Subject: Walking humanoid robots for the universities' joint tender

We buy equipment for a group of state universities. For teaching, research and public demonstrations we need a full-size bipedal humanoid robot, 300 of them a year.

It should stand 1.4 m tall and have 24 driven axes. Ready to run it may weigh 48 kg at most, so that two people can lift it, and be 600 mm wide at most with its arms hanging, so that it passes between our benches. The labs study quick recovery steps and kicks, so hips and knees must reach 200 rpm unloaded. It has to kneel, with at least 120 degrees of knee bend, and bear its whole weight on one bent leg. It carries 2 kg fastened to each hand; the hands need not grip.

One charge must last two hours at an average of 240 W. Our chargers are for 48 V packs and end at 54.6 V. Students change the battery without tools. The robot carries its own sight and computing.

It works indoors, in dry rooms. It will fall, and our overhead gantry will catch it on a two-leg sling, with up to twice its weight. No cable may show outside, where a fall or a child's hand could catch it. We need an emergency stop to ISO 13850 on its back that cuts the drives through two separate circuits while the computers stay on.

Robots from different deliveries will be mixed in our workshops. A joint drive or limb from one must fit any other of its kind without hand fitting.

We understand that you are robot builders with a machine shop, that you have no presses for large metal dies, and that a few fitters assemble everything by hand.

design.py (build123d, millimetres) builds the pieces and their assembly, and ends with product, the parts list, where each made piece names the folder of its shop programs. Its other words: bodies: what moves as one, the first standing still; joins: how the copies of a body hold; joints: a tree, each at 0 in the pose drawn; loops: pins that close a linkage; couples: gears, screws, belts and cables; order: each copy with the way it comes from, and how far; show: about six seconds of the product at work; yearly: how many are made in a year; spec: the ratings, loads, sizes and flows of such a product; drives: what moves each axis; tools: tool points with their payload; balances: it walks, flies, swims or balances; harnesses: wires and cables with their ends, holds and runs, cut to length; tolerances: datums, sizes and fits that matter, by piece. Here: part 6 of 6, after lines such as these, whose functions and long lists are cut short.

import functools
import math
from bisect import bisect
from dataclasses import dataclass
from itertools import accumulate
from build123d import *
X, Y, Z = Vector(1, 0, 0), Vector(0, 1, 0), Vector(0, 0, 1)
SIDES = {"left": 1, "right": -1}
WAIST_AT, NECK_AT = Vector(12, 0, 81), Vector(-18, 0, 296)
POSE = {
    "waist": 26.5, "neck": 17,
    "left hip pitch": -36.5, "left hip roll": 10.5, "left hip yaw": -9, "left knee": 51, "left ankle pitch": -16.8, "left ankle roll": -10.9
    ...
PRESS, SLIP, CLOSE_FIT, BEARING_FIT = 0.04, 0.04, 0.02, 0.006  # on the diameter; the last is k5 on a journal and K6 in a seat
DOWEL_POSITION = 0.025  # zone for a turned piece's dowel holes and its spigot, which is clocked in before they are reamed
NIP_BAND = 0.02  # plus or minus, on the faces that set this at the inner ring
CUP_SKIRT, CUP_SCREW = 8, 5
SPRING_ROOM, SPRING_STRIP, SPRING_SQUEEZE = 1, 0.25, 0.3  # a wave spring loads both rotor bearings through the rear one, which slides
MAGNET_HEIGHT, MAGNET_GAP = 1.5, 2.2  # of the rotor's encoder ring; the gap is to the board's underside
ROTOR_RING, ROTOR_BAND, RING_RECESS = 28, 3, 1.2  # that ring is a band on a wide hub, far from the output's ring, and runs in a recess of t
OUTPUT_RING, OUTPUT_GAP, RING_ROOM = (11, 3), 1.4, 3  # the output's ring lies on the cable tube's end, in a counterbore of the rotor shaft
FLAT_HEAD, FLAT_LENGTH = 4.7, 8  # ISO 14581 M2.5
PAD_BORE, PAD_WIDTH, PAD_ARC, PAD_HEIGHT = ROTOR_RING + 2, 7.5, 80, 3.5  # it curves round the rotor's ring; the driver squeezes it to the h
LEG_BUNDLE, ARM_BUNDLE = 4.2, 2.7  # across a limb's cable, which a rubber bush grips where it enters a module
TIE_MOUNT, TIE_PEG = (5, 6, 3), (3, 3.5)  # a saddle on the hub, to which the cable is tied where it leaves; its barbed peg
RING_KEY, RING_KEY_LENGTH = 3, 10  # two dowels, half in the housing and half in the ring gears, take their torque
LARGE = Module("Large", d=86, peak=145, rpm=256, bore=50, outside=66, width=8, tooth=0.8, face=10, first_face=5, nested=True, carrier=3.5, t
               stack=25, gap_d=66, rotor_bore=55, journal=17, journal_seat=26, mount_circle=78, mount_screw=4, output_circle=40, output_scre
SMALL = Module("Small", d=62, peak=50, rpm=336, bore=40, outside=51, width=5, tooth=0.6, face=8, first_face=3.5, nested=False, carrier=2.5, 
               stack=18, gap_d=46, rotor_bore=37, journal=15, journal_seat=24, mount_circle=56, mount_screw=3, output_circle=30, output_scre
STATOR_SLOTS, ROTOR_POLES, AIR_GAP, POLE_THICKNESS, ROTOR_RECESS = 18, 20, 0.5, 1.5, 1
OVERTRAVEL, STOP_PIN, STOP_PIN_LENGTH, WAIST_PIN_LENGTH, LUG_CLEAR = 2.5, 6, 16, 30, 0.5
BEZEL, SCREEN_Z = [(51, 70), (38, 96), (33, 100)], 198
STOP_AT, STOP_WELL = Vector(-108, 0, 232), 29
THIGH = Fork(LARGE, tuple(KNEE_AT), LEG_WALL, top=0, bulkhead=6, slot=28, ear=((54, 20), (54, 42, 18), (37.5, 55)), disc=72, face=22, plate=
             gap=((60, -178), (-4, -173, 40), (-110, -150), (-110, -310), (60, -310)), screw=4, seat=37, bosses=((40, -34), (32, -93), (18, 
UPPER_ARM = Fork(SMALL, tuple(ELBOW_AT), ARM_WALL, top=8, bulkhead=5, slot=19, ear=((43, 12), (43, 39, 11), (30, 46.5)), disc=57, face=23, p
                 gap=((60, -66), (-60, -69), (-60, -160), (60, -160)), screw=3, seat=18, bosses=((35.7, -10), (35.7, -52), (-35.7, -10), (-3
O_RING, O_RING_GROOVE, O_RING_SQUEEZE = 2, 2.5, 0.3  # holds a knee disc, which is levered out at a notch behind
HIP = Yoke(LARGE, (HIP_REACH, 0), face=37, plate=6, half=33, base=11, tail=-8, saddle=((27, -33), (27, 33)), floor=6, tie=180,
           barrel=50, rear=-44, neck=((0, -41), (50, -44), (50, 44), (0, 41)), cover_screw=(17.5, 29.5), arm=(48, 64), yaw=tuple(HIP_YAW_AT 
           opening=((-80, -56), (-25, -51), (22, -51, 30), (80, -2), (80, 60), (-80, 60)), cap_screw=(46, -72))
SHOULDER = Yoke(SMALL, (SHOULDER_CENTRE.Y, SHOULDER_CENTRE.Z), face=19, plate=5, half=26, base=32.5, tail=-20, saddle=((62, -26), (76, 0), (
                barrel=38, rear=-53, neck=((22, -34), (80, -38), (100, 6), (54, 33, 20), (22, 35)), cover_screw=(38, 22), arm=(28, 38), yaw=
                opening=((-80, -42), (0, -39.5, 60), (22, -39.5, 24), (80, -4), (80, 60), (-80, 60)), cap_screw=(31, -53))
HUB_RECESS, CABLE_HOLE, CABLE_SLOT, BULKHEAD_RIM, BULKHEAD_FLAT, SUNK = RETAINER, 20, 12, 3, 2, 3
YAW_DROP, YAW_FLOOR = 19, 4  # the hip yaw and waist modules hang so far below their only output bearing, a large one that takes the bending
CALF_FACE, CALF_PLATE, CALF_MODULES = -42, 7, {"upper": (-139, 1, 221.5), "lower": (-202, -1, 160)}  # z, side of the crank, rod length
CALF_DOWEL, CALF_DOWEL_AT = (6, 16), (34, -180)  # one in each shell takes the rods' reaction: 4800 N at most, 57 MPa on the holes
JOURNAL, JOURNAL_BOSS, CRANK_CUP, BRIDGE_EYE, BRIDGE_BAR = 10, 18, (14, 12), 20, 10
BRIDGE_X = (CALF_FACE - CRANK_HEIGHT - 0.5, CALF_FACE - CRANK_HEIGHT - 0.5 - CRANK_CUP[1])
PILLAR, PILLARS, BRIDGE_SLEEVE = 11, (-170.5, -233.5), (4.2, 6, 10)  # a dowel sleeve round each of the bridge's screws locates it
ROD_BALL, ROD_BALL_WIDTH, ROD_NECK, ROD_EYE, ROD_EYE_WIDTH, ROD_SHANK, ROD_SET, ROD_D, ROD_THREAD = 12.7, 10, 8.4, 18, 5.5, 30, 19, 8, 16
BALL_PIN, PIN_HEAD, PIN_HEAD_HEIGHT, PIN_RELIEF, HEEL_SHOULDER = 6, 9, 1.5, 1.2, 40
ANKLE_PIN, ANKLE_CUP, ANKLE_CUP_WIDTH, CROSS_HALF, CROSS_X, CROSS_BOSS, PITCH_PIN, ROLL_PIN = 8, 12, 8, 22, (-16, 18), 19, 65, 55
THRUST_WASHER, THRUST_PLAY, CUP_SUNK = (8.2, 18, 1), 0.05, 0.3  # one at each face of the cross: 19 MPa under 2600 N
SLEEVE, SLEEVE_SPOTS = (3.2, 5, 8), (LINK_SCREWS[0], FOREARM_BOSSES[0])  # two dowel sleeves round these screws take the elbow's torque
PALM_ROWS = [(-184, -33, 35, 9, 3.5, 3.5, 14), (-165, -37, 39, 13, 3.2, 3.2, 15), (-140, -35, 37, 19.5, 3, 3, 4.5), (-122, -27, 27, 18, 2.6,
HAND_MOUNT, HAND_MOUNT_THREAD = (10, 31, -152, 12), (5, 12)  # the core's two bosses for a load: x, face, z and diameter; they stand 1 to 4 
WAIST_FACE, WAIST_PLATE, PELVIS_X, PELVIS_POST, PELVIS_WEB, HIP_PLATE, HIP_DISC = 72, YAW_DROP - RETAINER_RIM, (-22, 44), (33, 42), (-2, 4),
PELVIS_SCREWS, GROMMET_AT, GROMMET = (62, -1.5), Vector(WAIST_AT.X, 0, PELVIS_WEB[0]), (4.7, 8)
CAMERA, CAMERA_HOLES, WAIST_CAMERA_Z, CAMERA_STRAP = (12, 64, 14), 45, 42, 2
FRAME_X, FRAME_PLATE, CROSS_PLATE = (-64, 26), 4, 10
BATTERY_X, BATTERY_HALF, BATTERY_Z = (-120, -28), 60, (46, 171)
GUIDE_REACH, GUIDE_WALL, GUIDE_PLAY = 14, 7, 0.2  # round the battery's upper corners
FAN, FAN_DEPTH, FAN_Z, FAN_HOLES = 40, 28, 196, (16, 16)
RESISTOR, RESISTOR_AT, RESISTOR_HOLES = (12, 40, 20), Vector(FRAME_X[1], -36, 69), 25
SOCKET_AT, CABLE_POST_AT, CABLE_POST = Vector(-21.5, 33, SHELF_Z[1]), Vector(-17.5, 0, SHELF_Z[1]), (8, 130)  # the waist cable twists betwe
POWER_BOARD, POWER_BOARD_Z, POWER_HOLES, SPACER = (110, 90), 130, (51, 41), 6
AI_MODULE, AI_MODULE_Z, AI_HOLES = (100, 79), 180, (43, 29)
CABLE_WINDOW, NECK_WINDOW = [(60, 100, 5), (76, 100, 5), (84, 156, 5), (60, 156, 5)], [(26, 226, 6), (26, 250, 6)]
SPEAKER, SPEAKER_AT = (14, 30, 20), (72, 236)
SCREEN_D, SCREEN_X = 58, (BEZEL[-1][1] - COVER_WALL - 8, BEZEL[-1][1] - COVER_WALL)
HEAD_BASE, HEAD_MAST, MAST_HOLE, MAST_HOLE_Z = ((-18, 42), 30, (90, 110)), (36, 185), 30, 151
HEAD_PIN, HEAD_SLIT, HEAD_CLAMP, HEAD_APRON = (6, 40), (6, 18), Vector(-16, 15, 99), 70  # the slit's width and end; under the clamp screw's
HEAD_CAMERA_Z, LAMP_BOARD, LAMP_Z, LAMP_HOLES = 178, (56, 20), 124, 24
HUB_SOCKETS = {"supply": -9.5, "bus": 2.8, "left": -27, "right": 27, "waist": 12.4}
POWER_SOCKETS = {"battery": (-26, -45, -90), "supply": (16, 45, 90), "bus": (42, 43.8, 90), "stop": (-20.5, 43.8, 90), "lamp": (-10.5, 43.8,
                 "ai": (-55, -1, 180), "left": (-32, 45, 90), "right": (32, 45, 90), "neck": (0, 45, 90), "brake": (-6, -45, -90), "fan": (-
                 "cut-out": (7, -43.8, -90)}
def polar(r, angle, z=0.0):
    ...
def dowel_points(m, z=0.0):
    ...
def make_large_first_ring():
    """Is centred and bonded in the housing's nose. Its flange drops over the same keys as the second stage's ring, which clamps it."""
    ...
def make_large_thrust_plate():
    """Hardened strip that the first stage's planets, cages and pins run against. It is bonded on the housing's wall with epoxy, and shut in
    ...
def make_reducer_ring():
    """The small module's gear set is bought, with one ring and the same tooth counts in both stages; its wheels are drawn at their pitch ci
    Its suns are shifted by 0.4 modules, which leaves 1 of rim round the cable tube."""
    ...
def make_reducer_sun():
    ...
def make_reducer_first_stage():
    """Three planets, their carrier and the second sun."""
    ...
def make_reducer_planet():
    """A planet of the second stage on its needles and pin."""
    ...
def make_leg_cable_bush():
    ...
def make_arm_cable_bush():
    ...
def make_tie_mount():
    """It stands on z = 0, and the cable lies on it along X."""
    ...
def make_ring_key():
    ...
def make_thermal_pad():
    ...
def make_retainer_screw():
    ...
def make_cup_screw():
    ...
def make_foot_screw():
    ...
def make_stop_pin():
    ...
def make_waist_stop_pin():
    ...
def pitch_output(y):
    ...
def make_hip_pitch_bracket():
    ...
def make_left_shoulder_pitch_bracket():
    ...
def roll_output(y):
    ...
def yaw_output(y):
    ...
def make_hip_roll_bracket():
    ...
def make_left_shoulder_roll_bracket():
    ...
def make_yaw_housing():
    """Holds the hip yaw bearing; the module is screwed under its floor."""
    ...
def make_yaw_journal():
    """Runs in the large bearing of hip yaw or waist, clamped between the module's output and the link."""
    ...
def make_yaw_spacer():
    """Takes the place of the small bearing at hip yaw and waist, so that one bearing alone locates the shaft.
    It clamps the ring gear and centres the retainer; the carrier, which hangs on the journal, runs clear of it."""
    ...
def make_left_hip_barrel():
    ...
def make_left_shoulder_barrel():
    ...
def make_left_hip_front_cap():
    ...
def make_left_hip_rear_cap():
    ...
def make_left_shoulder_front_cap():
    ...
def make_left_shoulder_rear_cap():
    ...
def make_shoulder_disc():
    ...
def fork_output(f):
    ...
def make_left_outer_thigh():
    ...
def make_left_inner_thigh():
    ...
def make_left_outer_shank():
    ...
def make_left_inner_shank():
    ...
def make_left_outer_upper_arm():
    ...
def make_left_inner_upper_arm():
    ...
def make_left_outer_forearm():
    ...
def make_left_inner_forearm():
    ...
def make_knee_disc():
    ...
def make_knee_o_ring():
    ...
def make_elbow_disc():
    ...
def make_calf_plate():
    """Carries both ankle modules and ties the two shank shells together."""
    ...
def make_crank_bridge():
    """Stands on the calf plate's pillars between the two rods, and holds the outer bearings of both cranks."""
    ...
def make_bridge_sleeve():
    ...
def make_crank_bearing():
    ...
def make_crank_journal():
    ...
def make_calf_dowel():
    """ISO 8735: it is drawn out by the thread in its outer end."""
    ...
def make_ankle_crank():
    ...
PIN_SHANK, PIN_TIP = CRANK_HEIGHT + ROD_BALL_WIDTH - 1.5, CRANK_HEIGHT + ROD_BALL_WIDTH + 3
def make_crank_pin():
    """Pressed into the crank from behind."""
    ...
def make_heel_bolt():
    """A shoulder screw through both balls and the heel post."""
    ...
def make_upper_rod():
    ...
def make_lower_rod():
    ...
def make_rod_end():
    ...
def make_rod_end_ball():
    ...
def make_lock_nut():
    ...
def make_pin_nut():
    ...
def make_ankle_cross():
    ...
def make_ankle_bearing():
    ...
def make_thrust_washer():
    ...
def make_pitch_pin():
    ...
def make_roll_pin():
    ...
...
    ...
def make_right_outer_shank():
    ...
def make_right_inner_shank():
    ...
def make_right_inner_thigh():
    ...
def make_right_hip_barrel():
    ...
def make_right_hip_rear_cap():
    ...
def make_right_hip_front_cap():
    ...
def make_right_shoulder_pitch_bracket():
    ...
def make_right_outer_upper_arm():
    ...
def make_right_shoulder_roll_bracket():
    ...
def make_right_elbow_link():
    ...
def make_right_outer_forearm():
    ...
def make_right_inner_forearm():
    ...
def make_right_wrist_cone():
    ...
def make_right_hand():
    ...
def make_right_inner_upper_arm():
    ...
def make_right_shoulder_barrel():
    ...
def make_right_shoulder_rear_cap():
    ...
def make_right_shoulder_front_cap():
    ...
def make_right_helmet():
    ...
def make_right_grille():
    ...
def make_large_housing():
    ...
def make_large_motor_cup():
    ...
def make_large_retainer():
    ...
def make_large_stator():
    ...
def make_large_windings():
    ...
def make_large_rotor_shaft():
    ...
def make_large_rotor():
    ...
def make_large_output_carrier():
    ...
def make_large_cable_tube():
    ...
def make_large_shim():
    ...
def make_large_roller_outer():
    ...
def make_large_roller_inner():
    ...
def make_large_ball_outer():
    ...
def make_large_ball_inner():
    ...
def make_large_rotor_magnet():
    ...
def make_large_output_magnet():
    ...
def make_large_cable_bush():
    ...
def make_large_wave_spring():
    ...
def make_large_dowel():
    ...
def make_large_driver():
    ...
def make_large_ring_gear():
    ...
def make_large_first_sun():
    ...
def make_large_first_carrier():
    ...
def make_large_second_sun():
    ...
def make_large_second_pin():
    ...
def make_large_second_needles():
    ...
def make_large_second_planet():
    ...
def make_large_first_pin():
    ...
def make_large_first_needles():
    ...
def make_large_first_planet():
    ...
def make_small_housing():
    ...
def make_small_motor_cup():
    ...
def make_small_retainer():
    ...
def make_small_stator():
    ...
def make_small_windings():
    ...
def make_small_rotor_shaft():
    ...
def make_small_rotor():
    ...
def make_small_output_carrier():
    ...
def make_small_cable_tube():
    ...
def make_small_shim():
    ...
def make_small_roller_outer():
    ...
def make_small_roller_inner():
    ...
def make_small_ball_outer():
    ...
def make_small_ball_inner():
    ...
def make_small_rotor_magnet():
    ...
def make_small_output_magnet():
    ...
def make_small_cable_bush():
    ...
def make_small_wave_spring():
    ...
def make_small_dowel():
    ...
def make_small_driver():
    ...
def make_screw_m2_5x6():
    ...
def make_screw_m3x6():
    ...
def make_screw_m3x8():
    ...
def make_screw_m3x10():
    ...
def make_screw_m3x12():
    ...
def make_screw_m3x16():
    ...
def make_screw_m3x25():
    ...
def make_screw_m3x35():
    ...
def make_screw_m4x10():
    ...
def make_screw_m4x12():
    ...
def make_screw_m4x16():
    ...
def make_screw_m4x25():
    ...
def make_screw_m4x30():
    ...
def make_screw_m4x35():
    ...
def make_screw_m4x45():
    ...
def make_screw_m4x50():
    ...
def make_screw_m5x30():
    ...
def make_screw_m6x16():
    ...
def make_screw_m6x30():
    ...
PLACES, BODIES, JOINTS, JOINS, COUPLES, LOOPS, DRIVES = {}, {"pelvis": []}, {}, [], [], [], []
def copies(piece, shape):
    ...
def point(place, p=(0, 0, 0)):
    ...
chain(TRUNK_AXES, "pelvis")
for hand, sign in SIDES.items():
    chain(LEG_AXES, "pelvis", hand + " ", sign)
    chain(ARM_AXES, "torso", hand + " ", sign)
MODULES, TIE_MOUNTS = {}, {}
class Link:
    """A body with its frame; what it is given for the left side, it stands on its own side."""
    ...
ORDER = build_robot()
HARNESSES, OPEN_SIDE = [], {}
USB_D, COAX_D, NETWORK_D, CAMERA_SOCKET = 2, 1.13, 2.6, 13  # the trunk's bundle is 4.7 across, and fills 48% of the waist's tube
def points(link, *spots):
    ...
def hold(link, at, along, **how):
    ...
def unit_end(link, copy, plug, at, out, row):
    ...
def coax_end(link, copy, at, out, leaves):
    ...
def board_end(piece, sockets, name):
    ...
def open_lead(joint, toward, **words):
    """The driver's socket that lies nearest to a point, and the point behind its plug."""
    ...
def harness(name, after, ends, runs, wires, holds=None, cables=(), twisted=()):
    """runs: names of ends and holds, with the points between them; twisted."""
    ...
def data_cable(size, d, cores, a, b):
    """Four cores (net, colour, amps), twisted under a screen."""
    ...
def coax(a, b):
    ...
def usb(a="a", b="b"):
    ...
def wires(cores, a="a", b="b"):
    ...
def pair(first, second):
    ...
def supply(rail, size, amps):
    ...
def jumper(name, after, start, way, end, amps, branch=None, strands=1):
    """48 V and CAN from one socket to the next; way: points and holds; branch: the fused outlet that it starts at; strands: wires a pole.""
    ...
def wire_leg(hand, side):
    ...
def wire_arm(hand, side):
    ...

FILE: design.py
def wire_trunk():
    pelvis, torso, head = Link("pelvis"), Link("torso"), Link("head")
    power, hub = functools.partial(board_end, "Power board", POWER_SOCKETS), functools.partial(board_end, "Hub board", HUB_SOCKETS)
    x, edge, top = FRAME_X[1] + FRAME_PLATE + SPACER + 6, AI_MODULE[0] / 2, AI_MODULE_Z + AI_MODULE[1] / 2
    flank = lambda unit, plug, side, z: unit_end(torso, f"{unit} computer-1", plug, (x, side * edge, z), Y * side, Z) | {"keyed": "label"}
    crown = lambda plug, y: unit_end(torso, "AI computer-1", plug, (x, y, top), Z, Y)
    camera = lambda link, k, at: coax_end(link, f"Depth camera-{k}", at + Vector(CAMERA[0] / 2, CAMERA[1] / 2), Y, -Z)
    twelve = lambda rail, amps: supply(rail, "AWG20 silicone", amps)
    simple = lambda name, after, a, way, b, cores, **more: harness(name, after, {"a": a, "b": b}, [["a", *points(torso, *way), "b"]], wires(cores), **more)
    jumper("waist", "Hub board-1", (hub("waist"), []), [*points(pelvis, (-26, -12, -13), (-17, -12, -14), (-6, -12, -6)), hold(pelvis, (8, -12, PELVIS_WEB[0] - ARM_BUNDLE / 2 - 0.1), X, by="tape", on="Pelvis frame-1"),
                                                        *points(pelvis, (42, -12, -5), (49, -13, 2), (44, -14, 10), (32, -14, 11))], open_lead("waist", *points(pelvis, (0, -20, 10)), after=MODULES["waist"][2]), 0.7, "waist")
    jumper("neck", "@neck plate", (power("neck"), []), points(torso, (13, 6, 197), (6, 13, 207)), open_lead("neck", *points(torso, (0, 20, 200))), 0.3, "neck")
    harness("trunk", "@shelf", {"a": power("supply"), "b": {**hub("supply"), "fitted_in_place": True}, "c": power("bus"), "d": {**hub("bus"), "fitted_in_place": True},
                                "e": coax_end(torso, "AI computer-1", (x, -edge, 163), -Y, -Z), "f": camera(pelvis, 1, Vector(PELVIS_X[1] + CAMERA_STRAP, 0, WAIST_CAMERA_Z))},
            [["a", *points(torso, (12, -16, 198), (3, -16, 201), (-6, -12, 196), (-10, -3, 185)), "above"], ["c", *points(torso, (13, -40, 185), (0, -26, 189), (-9, -6, 184)), "above"],
             ["e", *points(torso, (42, -54, 148), (38, -60, 139)), "window", *points(torso, (10, -61, 145), (-4, -45, 167), (-9, -24, 185), (-11, -7, 187)), "above"],
             ["above", *points(torso, (-11, -8, 138), (-10, -24, 100), (-5, -10, 62), (0, 0, 35)), *points(pelvis, *((WAIST_AT.X, 0, z) for z in (80, 60, 40, 20))), "below"],
             ["below", *points(pelvis, (7, 0, -14), (-4, 0, -23), (-13, 3, -32), (-24, 8, -31), (-28, 9.5, -21)), "b"],
             ["below", *points(pelvis, (6, -1, -10), (-18, -3, -12), (-25, -3, -7)), "d"], ["below", *points(pelvis, (17, 0, -17), (32, 3, -21), (47, 12, -11), (52, 28, 14)), "f"]],
            [*wires(supply("HUB_48V>+48V", "2 mm2 flex PTFE", 9)[::-1]), *wires(pair("TRUNK_H", "TRUNK_L"), "c", "d")],
            {"above": hold(torso, CABLE_POST_AT + Vector((CABLE_POST[0] + GROMMET[0]) / 2, 0, CABLE_POST[1] - 3), -Z, tie="Cable post-1"),
             "window": hold(torso, (FRAME_X[1] + FRAME_PLATE / 2, -CABLE_WINDOW[0][0] - COAX_D / 2 - 0.1, 138), -X, by="tape", on="Front plate-1"),
             "below": hold(pelvis, GROMMET_AT + Z * 2, -Z, by="Cable grommet-1")}, [coax("e", "f")], twisted=[1, 3, 5])
    harness("head", "@head bracket", {"a": coax_end(torso, "AI computer-1", (x, 10, top), Z, -Y), "b": camera(head, 2, Vector(HEAD_BASE[0][1], 0, HEAD_CAMERA_Z)), "c": power("lamp"), "d": {"board": "Lamp board-1", "ref": "J1", "fitted_in_place": True}},
            [["a", *points(torso, (41, -4, 225), (37, -10, 235), (28, -10, 239), (17, -7, 229), (15, -5, 208), (8, -5, 196)), "under"], ["c", *points(torso, (13, 8, 188)), "under"],
             ["under", *points(torso, (-15, 0, 199), (-18, 0, 212), (-18, 0, 270)), *points(head, (0, 0, 108), (4, 2, 124), (20, 10, 138)), "mast"],
             ["mast", *points(head, (49, 17, 153), (52, 27, 153), (49, 33, 163)), "b"], ["mast", *points(head, (49, 10, 154), (50, 3, 149)), "d"]],
            wires(supply("AUX_12V>+12V", "AWG28 flex PTFE", 0.05), "c", "d"),
            {"under": hold(torso, (-3, -2, 193), -X), "mast": hold(head, ((HEAD_MAST[0] + HEAD_BASE[0][1]) / 2, CAMERA_SOCKET, MAST_HOLE_Z), (1, 0, 0.6), tie="Head bracket-1")}, [coax("a", "b")])
    for end in "ac":
        HARNESSES[-1]["ends"][end]["after"] = "@neck plate"
    simple("battery", "@shelf", {**unit_end(torso, "Battery socket-1", "solder", SOCKET_AT + Vector(6, 0, 8), X, Y), "pitch": 8}, [(4, 30, 55)], power("battery"), supply("BATT", "AWG12 silicone", 14)[::-1])
    simple("motion computer", "@front plate", power("motion"), [(20, -71, 120), (35, -71, 110)], flank("Motion", "Micro-Fit 2x2", -1, 105), twelve("+12V", 2.1) + pair("USB_P", "USB_N"), twisted=[0])
    simple("AI computer", "@front plate", power("ai"), [(20, 71, 133), (35, 72, 150)], flank("AI", "Micro-Fit 2x2", 1, 163), twelve("AI_12V", 3))
    ethernet = [(f"{out}_{pole}>{back}_{pole}", colour, 0.05) for (out, back, pole), colour in
                zip((("TX", "RX", "P"), ("TX", "RX", "N"), ("RX", "TX", "P"), ("RX", "TX", "N")), ("yellow", "orange", "white", "blue"))]
    simple("network", "@front plate", flank("Motion", "JST GH 4", 1, 100), [(44, 68, 106), (49, 74, 140), (46, 69, 174)], flank("AI", "JST GH 4", 1, 180), [], cables=[data_cable(0.08, NETWORK_D, ethernet, "a", "b")])
    simple("screen", "@front plate", flank("AI", "JST GH 4", -1, 192), [(46, -66, 195), (60, -67, 206), (68, -50, 212), (68, -26, 210), (75, -13, 203)],
           unit_end(torso, "Screen-1", "JST GH 4", (SCREEN_X[0], -10, SCREEN_Z + 4), -X, Y), [], cables=[usb()])
    harness("stop button", "@back plate", {"a": power("stop"), "b": {**unit_end(torso, "Stop button-1", "solder", STOP_AT + X * 22, X, Y), "pitch": 3}},
            [["a", *points(torso, (8, 25, 187), (-18, 45, 183)), "guide", *points(torso, (-55, 47, 186), (-62, 38, 208), (-66, 26, 226), (-72, 8, 232)), "b"]],
            wires(pair("STOP_A1", "STOP_B1") + pair("STOP_A2", "STOP_B2")),
            {"guide": hold(torso, (-38, BATTERY_HALF - 10, BATTERY_Z[1] + GUIDE_WALL + 1.1), -X, by="tape", on="Battery guide-1")}, twisted=[0])
    simple("fan", "@back plate", power("fan"), [(8, 41, 184), (-30, 36, 181), (-56, 34, 190), (-72, 31, 197)],
           unit_end(torso, "Fan-1", "lead", (FRAME_X[0] - FRAME_PLATE - 10, FAN / 2, FAN_Z), Y, Z), supply("AUX_12V", "AWG26", 0.25))
    simple("brake resistor", "@front plate", power("brake"), [(16, 4, 64), (19, -6, 58)],
           unit_end(torso, "Brake resistor-1", "lead", RESISTOR_AT + Vector(-8, RESISTOR[1] / 2, -6), Y, X), [("BRAKE", "AWG18 silicone black", 1), ("BRAKE_48V", "AWG18 silicone red", 1)])
    simple("cut-out", "@front plate", power("cut-out"), [(14, -7, 75), (7, -8, 71), (2, -14, 71), (5, -21, 73)],
           unit_end(torso, "Brake resistor-1", "lead", RESISTOR_AT + Vector(-RESISTOR[0], RESISTOR[1] / 2 - 6, 4), -X, Y), [("GUARD_FEED", "AWG26 white", 0.05), ("GUARD", "AWG26 white", 0.05)])
    for k, (hand, side) in enumerate(SIDES.items(), 1):
        simple(f"{hand} speaker", "@front plate", crown("JST PH 2", side * 28), [(42, side * 33, 234)],
               unit_end(torso, f"Speaker-{k}", "lead", (x - 4, side * (SPEAKER_AT[0] - SPEAKER[1] / 2), SPEAKER_AT[1]), -Y * side, X), [("SPK_P", "AWG26 red", 0.5), ("SPK_N", "AWG26 black", 0.5)])


wire_trunk()
for hand, sign in SIDES.items():
    wire_leg(hand, sign)
    wire_arm(hand, sign)


def made(folder, material, finish, **more):
    return {"folder": folder, "material": material, "finish": finish, **more}


def bought(name, material, finish, grams, **more):
    return {"bought": name, "material": material, "finish": finish, "grams": grams, **more}


def rubber_bush(m, bundle):
    return bought(f"slit strain-relief grommet {bundle:g} x {m.tube + 1.5:g}", "rubber NBR", "black rubber", 0.2)


def module_pieces(m):
    size = lambda large, small: large if m is LARGE else small
    gear = "case-hardening steel 16MnCr5"
    motor = f"frameless torque motor {m.stator} x {m.stack}, bore {m.rotor_bore}, 48 V, {size('2.1 N m, 6.2', '0.75 N m, 2.2')} N m peak"  # the gears pass on 94%
    rollers = f"crossed roller bearing {m.bore} x {m.outside} x {m.width}, sealed, width matched to 0.01"
    needles = lambda width: bought(f"needle cage {m.pin} x {m.pin + 2 * m.needle:g} x {width}", "bearing steel", "bright steel", round(width * m.pin * 0.03, 1))
    pin = lambda length: bought(f"hardened bearing roller {m.pin} x {length:g}", "bearing steel", "ground steel", round(length * m.pin ** 2 * 0.0062, 1))
    own = {
        "housing": (AL7075, BLACK), "motor cup": (AL6061, BLACK), "retainer": (AL7075, BLACK),
        "first ring": ("alloy steel 42CrMo4", "steel"), "ring gear": ("alloy steel 42CrMo4", "steel"), "output carrier": size(("alloy steel 42CrMo4", "steel"), (AL7075, "aluminium")), "first carrier": ("alloy steel 42CrMo4", "steel"),
        "first planet": (gear, "steel"), "second planet": (gear, "steel"), "first sun": (gear, "steel"), "second sun": (gear, "steel"),
        "rotor shaft": (AL7075, "aluminium"), "cable tube": ("stainless steel 304", "stainless steel"), "thrust plate": ("spring steel", "bright steel"), "driver": ("FR4", "green")}
    pieces = {name: made(f"{m.name} {name}".lower().replace(" ", "_"), *how) for name, how in own.items()}
    pieces.update({
        "stator": bought(motor, "laminated silicon steel", "steel", size(265, 88)),
        "windings": bought(motor, "copper, potted", "copper", size(45, 17)),
        "rotor": bought(motor, "steel ring with neodymium magnets", "nickel", size(160, 61)),
        "roller outer": bought(rollers, "bearing steel", "ground steel", size(44, 15)),
        "roller inner": bought(rollers, "bearing steel", "ground steel", size(36, 12)),
        "shim": bought(f"shim ring {m.outside - 4} x {m.outside - 0.2:g}, graded from 0.1 to 0.5 in steps of 0.02", "spring steel", "bright steel", size(0.9, 0.7)),
        "ball outer": {"bought": size("BEARING 6803", "BEARING 6802")},
        "ball inner": {"bought": size("BEARING 6803", "BEARING 6802")},
        "wave spring": bought(f"wave spring washer for a {m.journal_seat} mm bearing, 20 N at {SPRING_ROOM} high", "spring steel", "blackened steel", 0.2, flexible=True),
        "cable bush": size(rubber_bush(m, LEG_BUNDLE), bought(f"flanged cable bush {m.way:g} x {m.tube + 1.5:g}", "PA6", "white plastic", 0.1)),
        "dowel": bought(f"hardened dowel pin ISO 8734 {m.output_screw} m6 x {2 * m.hub_floor}", "steel", "ground steel", size(2.6, 0.8)),
        "first pin": pin(m.carrier + m.first_face), "second pin": pin(2 * m.face + 1),
        "first needles": needles(m.first_face), "second needles": needles(m.face),
        "rotor magnet": bought(f"encoder magnet ring {m.journal - 1} x {ROTOR_RING} x {MAGNET_HEIGHT}, a steel-backed band {ROTOR_BAND} wide of N48SH on its hub, {ROTOR_POLES} poles, axial", "sintered neodymium, steel and aluminium", "nickel", 3.5),
        "output magnet": bought("encoder magnet ring {} x {} x {}, N48SH, diametral".format(m.tube, *OUTPUT_RING), "sintered neodymium", "nickel", 1.2)})
    return {f"{m.name} {name}": entry for name, entry in pieces.items() if f"{m.name} {name}" in PLACES}


AL6061, AL7075, A356 = "aluminium 6061-T6", "aluminium 7075-T6", "aluminium A356"
GREY, DARK, BLACK = "#83868a metallic paint", "#3b3d41 anodised aluminium", "#1c1d20 anodised aluminium"
PIECES = {
    **module_pieces(LARGE), **module_pieces(SMALL),
    **{name: {"bought": "ISO4762 " + name.split()[1]} for name in PLACES if name.startswith("Screw")},
    **{f"Reducer {part}": bought("hollow two-stage planetary reducer set 25:1, ring 51, bore 7.7, module 0.6, 50 N m peak", "alloy steel", "steel", grams)
       for part, grams in (("ring", 75), ("sun", 3), ("first stage", 40), ("planet", 14))},
    "Retainer screw": bought("countersunk screw ISO 14581 M2.5x8", "steel", "blackened steel", 0.3, threads=[{"male": True, "d": 2.5, "pitch": 0.45, "from": [0, 0, -1.1], "to": [0, 0, -FLAT_LENGTH]}]),
    "Ring key": bought(f"hardened dowel pin ISO 8734 {RING_KEY} m6 x {RING_KEY_LENGTH}", "steel", "ground steel", 0.6),
    "Thermal pad": bought(f"self-adhesive thermal gap pad, die-cut, {PAD_HEIGHT} thick", "silicone", "grey rubber", 1.5),
}


def male(d, pitch, start, end):
    return {"male": True, "d": d, "pitch": pitch, "from": [0, 0, start], "to": [0, 0, end]}


def female(d, pitch, start, end):
    return {"male": False, "d": d, "pitch": pitch, "from": list(start), "to": list(end)}


for material, finish, names in (
        (A356, GREY, "outer thigh, inner thigh, outer shank, inner shank, outer upper arm, inner upper arm, outer forearm, inner forearm"),
        (AL7075, BLACK, "Pelvis frame, Hip pitch bracket, Hip roll bracket, shoulder pitch bracket, shoulder roll bracket, elbow link, Calf plate, Crank bridge, Ankle yoke, Torso base"),
        (AL6061, "aluminium", "Foot plate, Spar, Hand core, Camera strap, Battery shelf, Battery guide, Shoulder plate, Neck plate, Front plate, Back plate, Handle, Head bracket"),
        (AL7075, "aluminium", "Yaw housing, Yaw journal, Yaw spacer"),
        (AL6061, DARK, "Knee disc, Elbow disc, Shoulder disc, Ear disc"),
        ("alloy steel 42CrMo4", "blackened steel", "Ankle cross, Ankle crank, Crank pin, Upper rod, Lower rod"),
        ("PC-ABS", GREY, "hip front cap, hip rear cap, shoulder front cap, shoulder rear cap, wrist cone, Toe cap, Heel cap, Chest shell, Back shell, Face shell, helmet"),
        ("foam", "black rubber", "hand"),
        ("PC-ABS", "#1c1d20 plastic", "hip barrel, shoulder barrel, Foot cover, Calf panel, Pelvis front cover, Pelvis rear cover, Belly shell, Neck collar"),
        ("PC", "#0c0d10 plastic", "Visor, Brow window, Waist window"), ("PC", "#c8401c plastic", "Chest inset"), ("PC", "#cfeaff plastic", "Pelvis lamp lens"),
        ("resin", "#0c0d10 plastic", "Chest panel, grille"), ("resin", "#cfeaff plastic", "Eye strip"),
        ("rubber NR", "black rubber", "Sole"), ("FR4", "green", "Power board, Hub board, Lamp board")):
    for name in names.split(", "):
        for piece in [name] if name[0].isupper() else [f"Left {name}", f"Right {name}"]:
            PIECES[piece] = made(piece.lower().replace(" ", "_"), material, finish)
for which, (_, _, length) in CALF_MODULES.items():
    PIECES[f"{which.capitalize()} rod"]["threads"] = [female(BALL_PIN, 1, -Z * start, -Z * (start + ROD_THREAD)) for start in (ROD_SET, length - ROD_SET - ROD_THREAD)]
PIECES["Crank pin"]["threads"] = [male(5, 0.8, PIN_TIP, PIN_SHANK + PIN_RELIEF)]
ROD_END, STOP_BUTTON = "male rod end M6, bore 6, high misalignment", "latching stop button 16 mm, 2 NC, with nut"
PIECES.update({
    "Rod end": bought(ROD_END, "steel", "zinc steel", 11, threads=[male(BALL_PIN, 1, -ROD_EYE / 2 - 1, -ROD_SHANK)]),
    "Rod end ball": bought(ROD_END, "bearing steel", "chrome", 6),
    "Lock nut": bought("thin nut ISO 4035 M6", "steel", "zinc steel", 1.5, threads=[female(6, 1, Z * 0, Z * 3.2)]),
    "Pin nut": bought("thin nut ISO 4035 M5", "steel", "zinc steel", 0.8, threads=[female(5, 0.8, Z * 0, Z * 2.7)]),
    "Heel bolt": bought(f"shoulder screw {BALL_PIN} x {HEEL_SHOULDER}, M5, 12.9", "steel", "blackened steel", 13, threads=[male(5, 0.8, -HEEL_SHOULDER, -HEEL_SHOULDER - 9.5)]),
    "Cup screw": bought(f"countersunk screw ISO 14581 M2.5x{CUP_SCREW}", "steel", "blackened steel", 0.2, threads=[male(2.5, 0.45, -1.1, -CUP_SCREW)]),
    "Foot screw": {"bought": "ISO10642 M5x16"},
    "Dowel sleeve": bought("hardened dowel sleeve {} x {} x {}".format(*SLEEVE), "steel", "ground steel", 0.7),
    "Knee O-ring": bought(f"O-ring 47 x {O_RING}, NBR 70", "rubber NBR", "black rubber", 0.6),
    "Fan": bought("axial fan 40 x 40 x 28, 12 V 3 W, 28 m3/h, with leads", "PBT", "black plastic", 42),
    "Brake resistor": bought("aluminium-housed braking resistor 6.8 ohm 50 W, 500 J pulses, with leads and a thermal cut-out that opens at 120 C", "aluminium", "aluminium", 30),
    "Disc screw": bought("button head screw M2.5x5", "stainless steel", "stainless steel", 0.3, threads=[male(2.5, 0.45, 0, -5)]),
    "Tapping screw": bought("tapping screw ISO 7049 ST4.2x16", "steel", "blackened steel", 2, threads=[male(4.2, -1.4, 0, -16)]),
    "Ankle bearing": bought("drawn cup needle bearing HK0808", "bearing steel", "bright steel", 2.7),
    "Thrust washer": bought("thrust washer {} x {} x {}, steel-backed PTFE composite".format(*THRUST_WASHER), "steel, bronze and PTFE", "bronze", 1.4),
    "Crank bearing": bought("drawn cup needle bearing HK1012", "bearing steel", "bright steel", 4.8),
    "Crank journal": bought(f"hardened and ground pin {JOURNAL} h6 x {CALF_FACE - BRIDGE_X[1]:g}", "bearing steel", "ground steel", 16),
    "Bridge sleeve": bought("hardened dowel sleeve {} x {} x {}".format(*BRIDGE_SLEEVE), "steel", "ground steel", 1.1),
    "Calf dowel": bought("hardened pull dowel ISO 8735 {} m6 x {}".format(*CALF_DOWEL), "steel", "ground steel", 3.1),
    "Head pin": bought("hardened dowel pin ISO 8734 {} m6 x {}".format(*HEAD_PIN), "steel", "ground steel", 8.8),
    "Stop pin": bought(f"hardened dowel pin ISO 8734 {STOP_PIN} m6 x {STOP_PIN_LENGTH}", "steel", "ground steel", 3.5),
    "Waist stop pin": bought(f"hardened dowel pin ISO 8734 {STOP_PIN} m6 x {WAIST_PIN_LENGTH}", "steel", "ground steel", 6.6),
    "Leg cable bush": rubber_bush(SMALL, LEG_BUNDLE),
    "Arm cable bush": rubber_bush(SMALL, ARM_BUNDLE),
    "Tie mount": bought(f"push-in cable tie mount for a {TIE_PEG[0]} mm hole", "PA66", "black plastic", 0.1),
    "Pitch pin": bought(f"hardened dowel pin ISO 8734 {ANKLE_PIN} m6 x {PITCH_PIN}", "steel", "ground steel", 23),
    "Roll pin": bought(f"hardened dowel pin ISO 8734 {ANKLE_PIN} m6 x {ROLL_PIN}", "steel", "ground steel", 21),
    "Eye bolt": bought("lifting eye bolt M6", "stainless steel", "stainless steel", 33, threads=[male(6, 1, 0, -10)]),
    "Cable post": bought("round stand-off {} x {}, M4 stud".format(*CABLE_POST), "aluminium", "aluminium", 17, threads=[male(4, 0.7, 0, -7)]),
    "Arm clip": bought("self-adhesive cable clip 3", "PA6", "black plastic", 0.3),
    "Cable grommet": bought("strain-relief grommet {} x {}".format(*GROMMET), "rubber NBR", "black rubber", 0.4),
    "Spacer": bought(f"spacer 3.2 x 6 x {SPACER}", "aluminium", "aluminium", 0.3),
    "Battery": bought("quick-release lithium-ion battery 13S 48 V 10 Ah, 30 A, 90 A for a second, with power button, protection board and thermistor", "cells in a PC-ABS V0 case", "#1c1d20 plastic", 2900),
    "Battery socket": bought("two-pole blade battery connector 60 A", "PA6 and copper", "black plastic", 12),
    "Motion computer": bought("Pico-ITX four-core x86 computer with cooler and radio, 12 V 25 W", "board and aluminium cooler", BLACK, 190),
    "AI computer": bought("16 GB AI module on its carrier with two GMSL camera inputs and cooler, 12 V 25 W", "board and aluminium cooler", BLACK, 200),
    "Depth camera": bought("GMSL stereo depth camera module 12 V 2 W, fed through its coax", "aluminium and glass", BLACK, 26,
                           threads=[female(3, 0.5, p, p + X * 6) for p in pairs(0, [(CAMERA_HOLES / 2, 0)])]),
    "Screen": bought("round 2.1 inch USB touch screen 5 V 1 W", "glass", "#2a2d33 plastic", 32),
    "Speaker": bought("box speaker 8 ohm 2 W", "plastic", "black plastic", 12),
    "Stop button": bought(STOP_BUTTON, "plastic and brass", "#c0281e plastic", 16, threads=[male(16, 1, 0, -12)]),
    "Stop button nut": bought("nut M16x1", "brass", "nickel", 2.8, threads=[female(16, 1, Z * 0, Z * 3)]),
})


def pose(seconds, **angles):
    wanted = {name.replace("_", " "): angle for name, angle in angles.items()}
    return {"move": {name: round(wanted.get(name, guard) - guard, 1) for name, guard in POSE.items()}, "seconds": seconds}


def dowel_tolerances(m, face, spigot, spigot_z, *hole_zs):
    """The dowel holes of a turned piece are placed from the face and the spigot that it seats on."""
    seat_at, spigot_at, *holes = (point(Pos(p)) for p in [(-m.output_circle / 2, 0, face), (spigot / 2, 0, spigot_z), *(p for z in hole_zs for p in dowel_points(m, z))])
    return {"general": "ISO 2768-mK", "datums": [seat_at, spigot_at],
            "features": [{"at": spigot_at, "position": DOWEL_POSITION}, *({"at": p, "size": "H7", "position": DOWEL_POSITION} for p in holes)]}


TOLERANCES = {
    **{f"{m.name} output carrier": dowel_tolerances(m, 0, m.bore + BEARING_FIT, -1, -1) for m in (LARGE, SMALL)},
    "Yaw journal": dowel_tolerances(SMALL, -YAW_DROP, SMALL.bore + CLOSE_FIT, -YAW_DROP - 1, -1, 1 - YAW_DROP),
    "Spar": dowel_tolerances(SMALL, 0, SMALL.bore + SLIP, -1, 1),
}


def hold_nip(piece, seat_at, *faces, place=Location()):
    """Faces that set the nip of an output bearing's inner ring are placed from the face that the piece seats on; each is given as (radius, z), clear of the holes."""
    first, *rest = (point(place, polar(r, 165, z)) for r, z in (seat_at, *faces))
    entry = TOLERANCES.setdefault(piece, {"general": "ISO 2768-mK", "datums": [], "features": []})
    entry["datums"] += [first] * (len(entry["datums"]) < 2)
    entry["features"] += [{"at": p, "place": NIP_BAND} for p in rest]


def hold_hub(piece, m, place=Location()):
    hold_nip(piece, (m.bore / 2 - 1, 0), ((m.bore + m.hub) / 4, -HUB_RECESS), place=place)


for size in (LARGE, SMALL):
    hold_nip(f"{size.name} output carrier", (size.bore / 2 - 1, 0), (size.bore / 2 + 1, -size.race))
hold_nip("Yaw journal", (SMALL.bore / 2 - 1, -YAW_DROP), (LARGE.bore / 2 - 1, 0), (LARGE.bore / 2 + 1, -LARGE.race))
for name, size, hub_at in (("Hip pitch bracket", LARGE, pitch_output(HIP)), ("Hip roll bracket", LARGE, roll_output(HIP)), ("Hip roll bracket", LARGE, yaw_output(HIP)),
                           ("Torso base", LARGE, WAIST_JOURNAL), ("Spar", SMALL, Location()), ("Ankle crank", SMALL, Location())):
    hold_hub(name, size, hub_at)

for hand, sign in SIDES.items():
    for name, size, hub_at in (("outer thigh", LARGE, fork_output(THIGH)), ("outer upper arm", SMALL, fork_output(UPPER_ARM)), ("shoulder pitch bracket", SMALL, pitch_output(SHOULDER)),
                               ("shoulder roll bracket", SMALL, roll_output(SHOULDER)), ("shoulder roll bracket", SMALL, yaw_output(SHOULDER))):
        hold_hub(f"{hand.capitalize()} {name}", size, other(hub_at, sign))

SHOW = [
    pose(0.9, waist=-10, neck=10, left_shoulder_pitch=-80, left_shoulder_roll=12, left_shoulder_yaw=0, left_elbow=-5, left_forearm_twist=-70),  # jab
    pose(0.9, waist=45, neck=-25, right_shoulder_pitch=-85, right_shoulder_roll=-25, right_shoulder_yaw=0, right_elbow=-5, right_forearm_twist=70),
    pose(0.9, waist=10, neck=0, right_hip_pitch=-85, right_hip_roll=-10, right_hip_yaw=15, right_knee=105, right_ankle_pitch=0, right_ankle_roll=-5),
    pose(0.6, waist=10, neck=0, right_hip_pitch=-80, right_hip_roll=-10, right_hip_yaw=15, right_knee=10, right_ankle_pitch=20),
    pose(0.9),
    pose(0.9, left_hip_pitch=-85, left_hip_roll=20, left_hip_yaw=-20, left_knee=105, left_ankle_pitch=0, left_ankle_roll=0),
    pose(0.6, left_hip_pitch=-70, left_hip_roll=35, left_hip_yaw=10, left_knee=10, left_ankle_pitch=20, left_ankle_roll=5),
    pose(0.9),
]

if __name__ == "__main__":
    assembly = Compound(children=[
        *copies("Thermal pad", make_thermal_pad()),  # Thermal pad
        *copies("Ring key", make_ring_key()),  # Ring key
        *copies("Stop pin", make_stop_pin()),  # Stop pin
        *copies("Waist stop pin", make_waist_stop_pin()),  # Waist stop pin
        *copies("Retainer screw", make_retainer_screw()),  # Retainer screw
        *copies("Cup screw", make_cup_screw()),  # Cup screw
        *copies("Hip pitch bracket", make_hip_pitch_bracket()),  # Hip pitch bracket
        *copies("Left outer thigh", make_left_outer_thigh()),  # Left outer thigh
        *copies("Yaw housing", make_yaw_housing()),  # Yaw housing
        *copies("Yaw journal", make_yaw_journal()),  # Yaw journal
        *copies("Reducer ring", make_reducer_ring()),  # Reducer ring
        *copies("Reducer sun", make_reducer_sun()),  # Reducer sun
        *copies("Reducer first stage", make_reducer_first_stage()),  # Reducer first stage
        *copies("Reducer planet", make_reducer_planet()),  # Reducer planet
        *copies("Hip roll bracket", make_hip_roll_bracket()),  # Hip roll bracket
        *copies("Left outer shank", make_left_outer_shank()),  # Left outer shank
        *copies("Upper rod", make_upper_rod()),  # Upper rod
        *copies("Rod end ball", make_rod_end_ball()),  # Rod end ball
        *copies("Lock nut", make_lock_nut()),  # Lock nut
        *copies("Rod end", make_rod_end()),  # Rod end
        *copies("Ankle crank", make_ankle_crank()),  # Ankle crank
        *copies("Crank pin", make_crank_pin()),  # Crank pin
        *copies("Pin nut", make_pin_nut()),  # Pin nut
        *copies("Heel bolt", make_heel_bolt()),  # Heel bolt
        *copies("Foot screw", make_foot_screw()),  # Foot screw
        *copies("Lower rod", make_lower_rod()),  # Lower rod
        *copies("Calf plate", make_calf_plate()),  # Calf plate
        *copies("Pitch pin", make_pitch_pin()),  # Pitch pin
        *copies("Foot plate", make_foot_plate()),  # Foot plate
        *copies("Ankle yoke", make_ankle_yoke()),  # Ankle yoke
        *copies("Ankle cross", make_ankle_cross()),  # Ankle cross
        *copies("Sole", make_sole()),  # Sole
        *copies("Ankle bearing", make_ankle_bearing()),  # Ankle bearing
        *copies("Roll pin", make_roll_pin()),  # Roll pin
        *copies("Toe cap", make_toe_cap()),  # Toe cap
        *copies("Heel cap", make_heel_cap()),  # Heel cap
        *copies("Foot cover", make_foot_cover()),  # Foot cover
        *copies("Tapping screw", make_tapping_screw()),  # Tapping screw
        *copies("Left inner shank", make_left_inner_shank()),  # Left inner shank
        *copies("Calf panel", make_calf_panel()),  # Calf panel
        *copies("Left inner thigh", make_left_inner_thigh()),  # Left inner thigh
        *copies("Knee disc", make_knee_disc()),  # Knee disc
        *copies("Knee O-ring", make_knee_o_ring()),  # Knee O-ring
        *copies("Left hip barrel", make_left_hip_barrel()),  # Left hip barrel
        *copies("Left hip rear cap", make_left_hip_rear_cap()),  # Left hip rear cap
        *copies("Left hip front cap", make_left_hip_front_cap()),  # Left hip front cap
        *copies("Right outer thigh", make_right_outer_thigh()),  # Right outer thigh
        *copies("Right outer shank", make_right_outer_shank()),  # Right outer shank
        *copies("Right inner shank", make_right_inner_shank()),  # Right inner shank
        *copies("Right inner thigh", make_right_inner_thigh()),  # Right inner thigh
        *copies("Right hip barrel", make_right_hip_barrel()),  # Right hip barrel
        *copies("Right hip rear cap", make_right_hip_rear_cap()),  # Right hip rear cap
        *copies("Right hip front cap", make_right_hip_front_cap()),  # Right hip front cap
        *copies("Shoulder plate", make_shoulder_plate()),  # Shoulder plate
        *copies("Left shoulder pitch bracket", make_left_shoulder_pitch_bracket()),  # Left shoulder pitch bracket
        *copies("Left outer upper arm", make_left_outer_upper_arm()),  # Left outer upper arm
        *copies("Left shoulder roll bracket", make_left_shoulder_roll_bracket()),  # Left shoulder roll bracket
        *copies("Left elbow link", make_left_elbow_link()),  # Left elbow link
        *copies("Arm clip", make_arm_clip()),  # Arm clip
        *copies("Dowel sleeve", make_dowel_sleeve()),  # Dowel sleeve
        *copies("Hand core", make_hand_core()),  # Hand core
        *copies("Spar", make_spar()),  # Spar
        *copies("Left outer forearm", make_left_outer_forearm()),  # Left outer forearm
        *copies("Left inner forearm", make_left_inner_forearm()),  # Left inner forearm
        *copies("Left wrist cone", make_left_wrist_cone()),  # Left wrist cone
        *copies("Left hand", make_left_hand()),  # Left hand
        *copies("Left inner upper arm", make_left_inner_upper_arm()),  # Left inner upper arm
        *copies("Elbow disc", make_elbow_disc()),  # Elbow disc
        *copies("Disc screw", make_disc_screw()),  # Disc screw
        *copies("Left shoulder barrel", make_left_shoulder_barrel()),  # Left shoulder barrel
        *copies("Left shoulder rear cap", make_left_shoulder_rear_cap()),  # Left shoulder rear cap
        *copies("Left shoulder front cap", make_left_shoulder_front_cap()),  # Left shoulder front cap
        *copies("Shoulder disc", make_shoulder_disc()),  # Shoulder disc
        *copies("Right shoulder pitch bracket", make_right_shoulder_pitch_bracket()),  # Right shoulder pitch bracket
        *copies("Right outer upper arm", make_right_outer_upper_arm()),  # Right outer upper arm
        *copies("Right shoulder roll bracket", make_right_shoulder_roll_bracket()),  # Right shoulder roll bracket
        *copies("Right elbow link", make_right_elbow_link()),  # Right elbow link
        *copies("Right outer forearm", make_right_outer_forearm()),  # Right outer forearm
        *copies("Right inner forearm", make_right_inner_forearm()),  # Right inner forearm
        *copies("Right wrist cone", make_right_wrist_cone()),  # Right wrist cone
        *copies("Right hand", make_right_hand()),  # Right hand
        *copies("Right inner upper arm", make_right_inner_upper_arm()),  # Right inner upper arm
        *copies("Right shoulder barrel", make_right_shoulder_barrel()),  # Right shoulder barrel
        *copies("Right shoulder rear cap", make_right_shoulder_rear_cap()),  # Right shoulder rear cap
        *copies("Right shoulder front cap", make_right_shoulder_front_cap()),  # Right shoulder front cap
        *copies("Camera strap", make_camera_strap()),  # Camera strap
        *copies("Depth camera", make_depth_camera()),  # Depth camera
        *copies("Pelvis frame", make_pelvis_frame()),  # Pelvis frame
        *copies("Hub board", make_hub_board()),  # Hub board
        *copies("Front plate", make_front_plate()),  # Front plate
        *copies("Neck plate", make_neck_plate()),  # Neck plate
        *copies("Battery shelf", make_battery_shelf()),  # Battery shelf
        *copies("Battery socket", make_battery_socket()),  # Battery socket
        *copies("Battery guide", make_battery_guide()),  # Battery guide
        *copies("Fan", make_fan()),  # Fan
        *copies("Brake resistor", make_brake_resistor()),  # Brake resistor
        *copies("Cable post", make_cable_post()),  # Cable post
        *copies("Spacer", make_spacer()),  # Spacer
        *copies("Power board", make_power_board()),  # Power board
        *copies("Motion computer", make_motion_computer()),  # Motion computer
        *copies("AI computer", make_ai_computer()),  # AI computer
        *copies("Speaker", make_speaker()),  # Speaker
        *copies("Torso base", make_torso_base()),  # Torso base
        *copies("Back plate", make_back_plate()),  # Back plate
        *copies("Pelvis front cover", make_pelvis_front_cover()),  # Pelvis front cover
        *copies("Waist window", make_waist_window()),  # Waist window
        *copies("Pelvis rear cover", make_pelvis_rear_cover()),  # Pelvis rear cover
        *copies("Pelvis lamp lens", make_pelvis_lamp_lens()),  # Pelvis lamp lens
        *copies("Face shell", make_face_shell()),  # Face shell
        *copies("Head bracket", make_head_bracket()),  # Head bracket
        *copies("Lamp board", make_lamp_board()),  # Lamp board
        *copies("Cable grommet", make_cable_grommet()),  # Cable grommet
        *copies("Visor", make_visor()),  # Visor
        *copies("Brow window", make_brow_window()),  # Brow window
        *copies("Eye strip", make_eye_strip()),  # Eye strip
        *copies("Left helmet", make_left_helmet()),  # Left helmet
        *copies("Ear disc", make_ear_disc()),  # Ear disc
        *copies("Right helmet", make_right_helmet()),  # Right helmet
        *copies("Chest shell", make_chest_shell()),  # Chest shell
        *copies("Back shell", make_back_shell()),  # Back shell
        *copies("Belly shell", make_belly_shell()),  # Belly shell
        *copies("Battery", make_battery()),  # Battery
        *copies("Neck collar", make_neck_collar()),  # Neck collar
        *copies("Screen", make_screen()),  # Screen
        *copies("Chest panel", make_chest_panel()),  # Chest panel
        *copies("Chest inset", make_chest_inset()),  # Chest inset
        *copies("Left grille", make_left_grille()),  # Left grille
        *copies("Right grille", make_right_grille()),  # Right grille
        *copies("Stop button", make_stop_button()),  # Stop button
        *copies("Stop button nut", make_stop_button_nut()),  # Stop button nut
        *copies("Eye bolt", make_eye_bolt()),  # Eye bolt
        *copies("Handle", make_handle()),  # Handle
        *copies("Large housing", make_large_housing()),  # Large housing
        *copies("Large motor cup", make_large_motor_cup()),  # Large motor cup
        *copies("Large retainer", make_large_retainer()),  # Large retainer
        *copies("Large shim", make_large_shim()),  # Large shim
        *copies("Large stator", make_large_stator()),  # Large stator
        *copies("Large windings", make_large_windings()),  # Large windings
        *copies("Large rotor shaft", make_large_rotor_shaft()),  # Large rotor shaft
        *copies("Large rotor", make_large_rotor()),  # Large rotor
        *copies("Large output carrier", make_large_output_carrier()),  # Large output carrier
        *copies("Large cable tube", make_large_cable_tube()),  # Large cable tube
        *copies("Large roller outer", make_large_roller_outer()),  # Large roller outer
        *copies("Large roller inner", make_large_roller_inner()),  # Large roller inner
        *copies("Large ball outer", make_large_ball_outer()),  # Large ball outer
        *copies("Large ball inner", make_large_ball_inner()),  # Large ball inner
        *copies("Large rotor magnet", make_large_rotor_magnet()),  # Large rotor magnet
        *copies("Large output magnet", make_large_output_magnet()),  # Large output magnet
        *copies("Large driver", make_large_driver()),  # Large driver
        *copies("Large cable bush", make_large_cable_bush()),  # Large cable bush
        *copies("Large wave spring", make_large_wave_spring()),  # Large wave spring
        *copies("Large dowel", make_large_dowel()),  # Large dowel
        *copies("Large ring gear", make_large_ring_gear()),  # Large ring gear
        *copies("Large first ring", make_large_first_ring()),  # Large first ring
        *copies("Large first sun", make_large_first_sun()),  # Large first sun
        *copies("Large first carrier", make_large_first_carrier()),  # Large first carrier
        *copies("Large second sun", make_large_second_sun()),  # Large second sun
        *copies("Large second pin", make_large_second_pin()),  # Large second pin
        *copies("Large second needles", make_large_second_needles()),  # Large second needles
        *copies("Large second planet", make_large_second_planet()),  # Large second planet
        *copies("Large first pin", make_large_first_pin()),  # Large first pin
        *copies("Large first needles", make_large_first_needles()),  # Large first needles
        *copies("Large first planet", make_large_first_planet()),  # Large first planet
        *copies("Small housing", make_small_housing()),  # Small housing
        *copies("Small motor cup", make_small_motor_cup()),  # Small motor cup
        *copies("Small retainer", make_small_retainer()),  # Small retainer
        *copies("Small shim", make_small_shim()),  # Small shim
        *copies("Small stator", make_small_stator()),  # Small stator
        *copies("Small windings", make_small_windings()),  # Small windings
        *copies("Small rotor shaft", make_small_rotor_shaft()),  # Small rotor shaft
        *copies("Small rotor", make_small_rotor()),  # Small rotor
        *copies("Small output carrier", make_small_output_carrier()),  # Small output carrier
        *copies("Small cable tube", make_small_cable_tube()),  # Small cable tube
        *copies("Small roller outer", make_small_roller_outer()),  # Small roller outer
        *copies("Small roller inner", make_small_roller_inner()),  # Small roller inner
        *copies("Small ball outer", make_small_ball_outer()),  # Small ball outer
        *copies("Small ball inner", make_small_ball_inner()),  # Small ball inner
        *copies("Small rotor magnet", make_small_rotor_magnet()),  # Small rotor magnet
        *copies("Small output magnet", make_small_output_magnet()),  # Small output magnet
        *copies("Small driver", make_small_driver()),  # Small driver
        *copies("Small cable bush", make_small_cable_bush()),  # Small cable bush
        *copies("Small wave spring", make_small_wave_spring()),  # Small wave spring
        *copies("Small dowel", make_small_dowel()),  # Small dowel
        *copies("Large thrust plate", make_large_thrust_plate()),  # Large thrust plate
        *copies("Yaw spacer", make_yaw_spacer()),  # Yaw spacer
        *copies("Leg cable bush", make_leg_cable_bush()),  # Leg cable bush
        *copies("Arm cable bush", make_arm_cable_bush()),  # Arm cable bush
        *copies("Tie mount", make_tie_mount()),  # Tie mount
        *copies("Crank bridge", make_crank_bridge()),  # Crank bridge
        *copies("Crank bearing", make_crank_bearing()),  # Crank bearing
        *copies("Crank journal", make_crank_journal()),  # Crank journal
        *copies("Bridge sleeve", make_bridge_sleeve()),  # Bridge sleeve
        *copies("Calf dowel", make_calf_dowel()),  # Calf dowel
        *copies("Thrust washer", make_thrust_washer()),  # Thrust washer
        *copies("Head pin", make_head_pin()),  # Head pin
        *copies("Screw M2.5x6", make_screw_m2_5x6()),  # Screw M2.5x6
        *copies("Screw M3x6", make_screw_m3x6()),  # Screw M3x6
        *copies("Screw M3x8", make_screw_m3x8()),  # Screw M3x8
        *copies("Screw M3x10", make_screw_m3x10()),  # Screw M3x10
        *copies("Screw M3x12", make_screw_m3x12()),  # Screw M3x12
        *copies("Screw M3x16", make_screw_m3x16()),  # Screw M3x16
        *copies("Screw M3x25", make_screw_m3x25()),  # Screw M3x25
        *copies("Screw M3x35", make_screw_m3x35()),  # Screw M3x35
        *copies("Screw M4x10", make_screw_m4x10()),  # Screw M4x10
        *copies("Screw M4x12", make_screw_m4x12()),  # Screw M4x12
        *copies("Screw M4x16", make_screw_m4x16()),  # Screw M4x16
        *copies("Screw M4x25", make_screw_m4x25()),  # Screw M4x25
        *copies("Screw M4x30", make_screw_m4x30()),  # Screw M4x30
        *copies("Screw M4x35", make_screw_m4x35()),  # Screw M4x35
        *copies("Screw M4x45", make_screw_m4x45()),  # Screw M4x45
        *copies("Screw M4x50", make_screw_m4x50()),  # Screw M4x50
        *copies("Screw M5x30", make_screw_m5x30()),  # Screw M5x30
        *copies("Screw M6x16", make_screw_m6x16()),  # Screw M6x16
        *copies("Screw M6x30", make_screw_m6x30()),  # Screw M6x30
    ])

product = {
    "name": "1.4 m bipedal humanoid robot",
    "yearly": 300,
    "pieces": PIECES,
    "bodies": BODIES,
    "joins": JOINS,
    "joints": list(JOINTS.values()),
    "loops": LOOPS,
    "couples": COUPLES,
    "drives": DRIVES,
    "balances": True,
    "tools": [{"on": f"Hand core-{k}", "at": point(place, Vector(0, HAND_MOUNT[1], PALM_ROWS[1][0])), "payload_kg": 2} for k, place in enumerate(PLACES["Hand core"], 1)],
    "harnesses": HARNESSES,
    "tolerances": TOLERANCES,
    "order": ORDER,
    "show": SHOW,
    "spec": {"grams": 43000, "volts": 48, "watts": 240, "run_hours": 2},
}
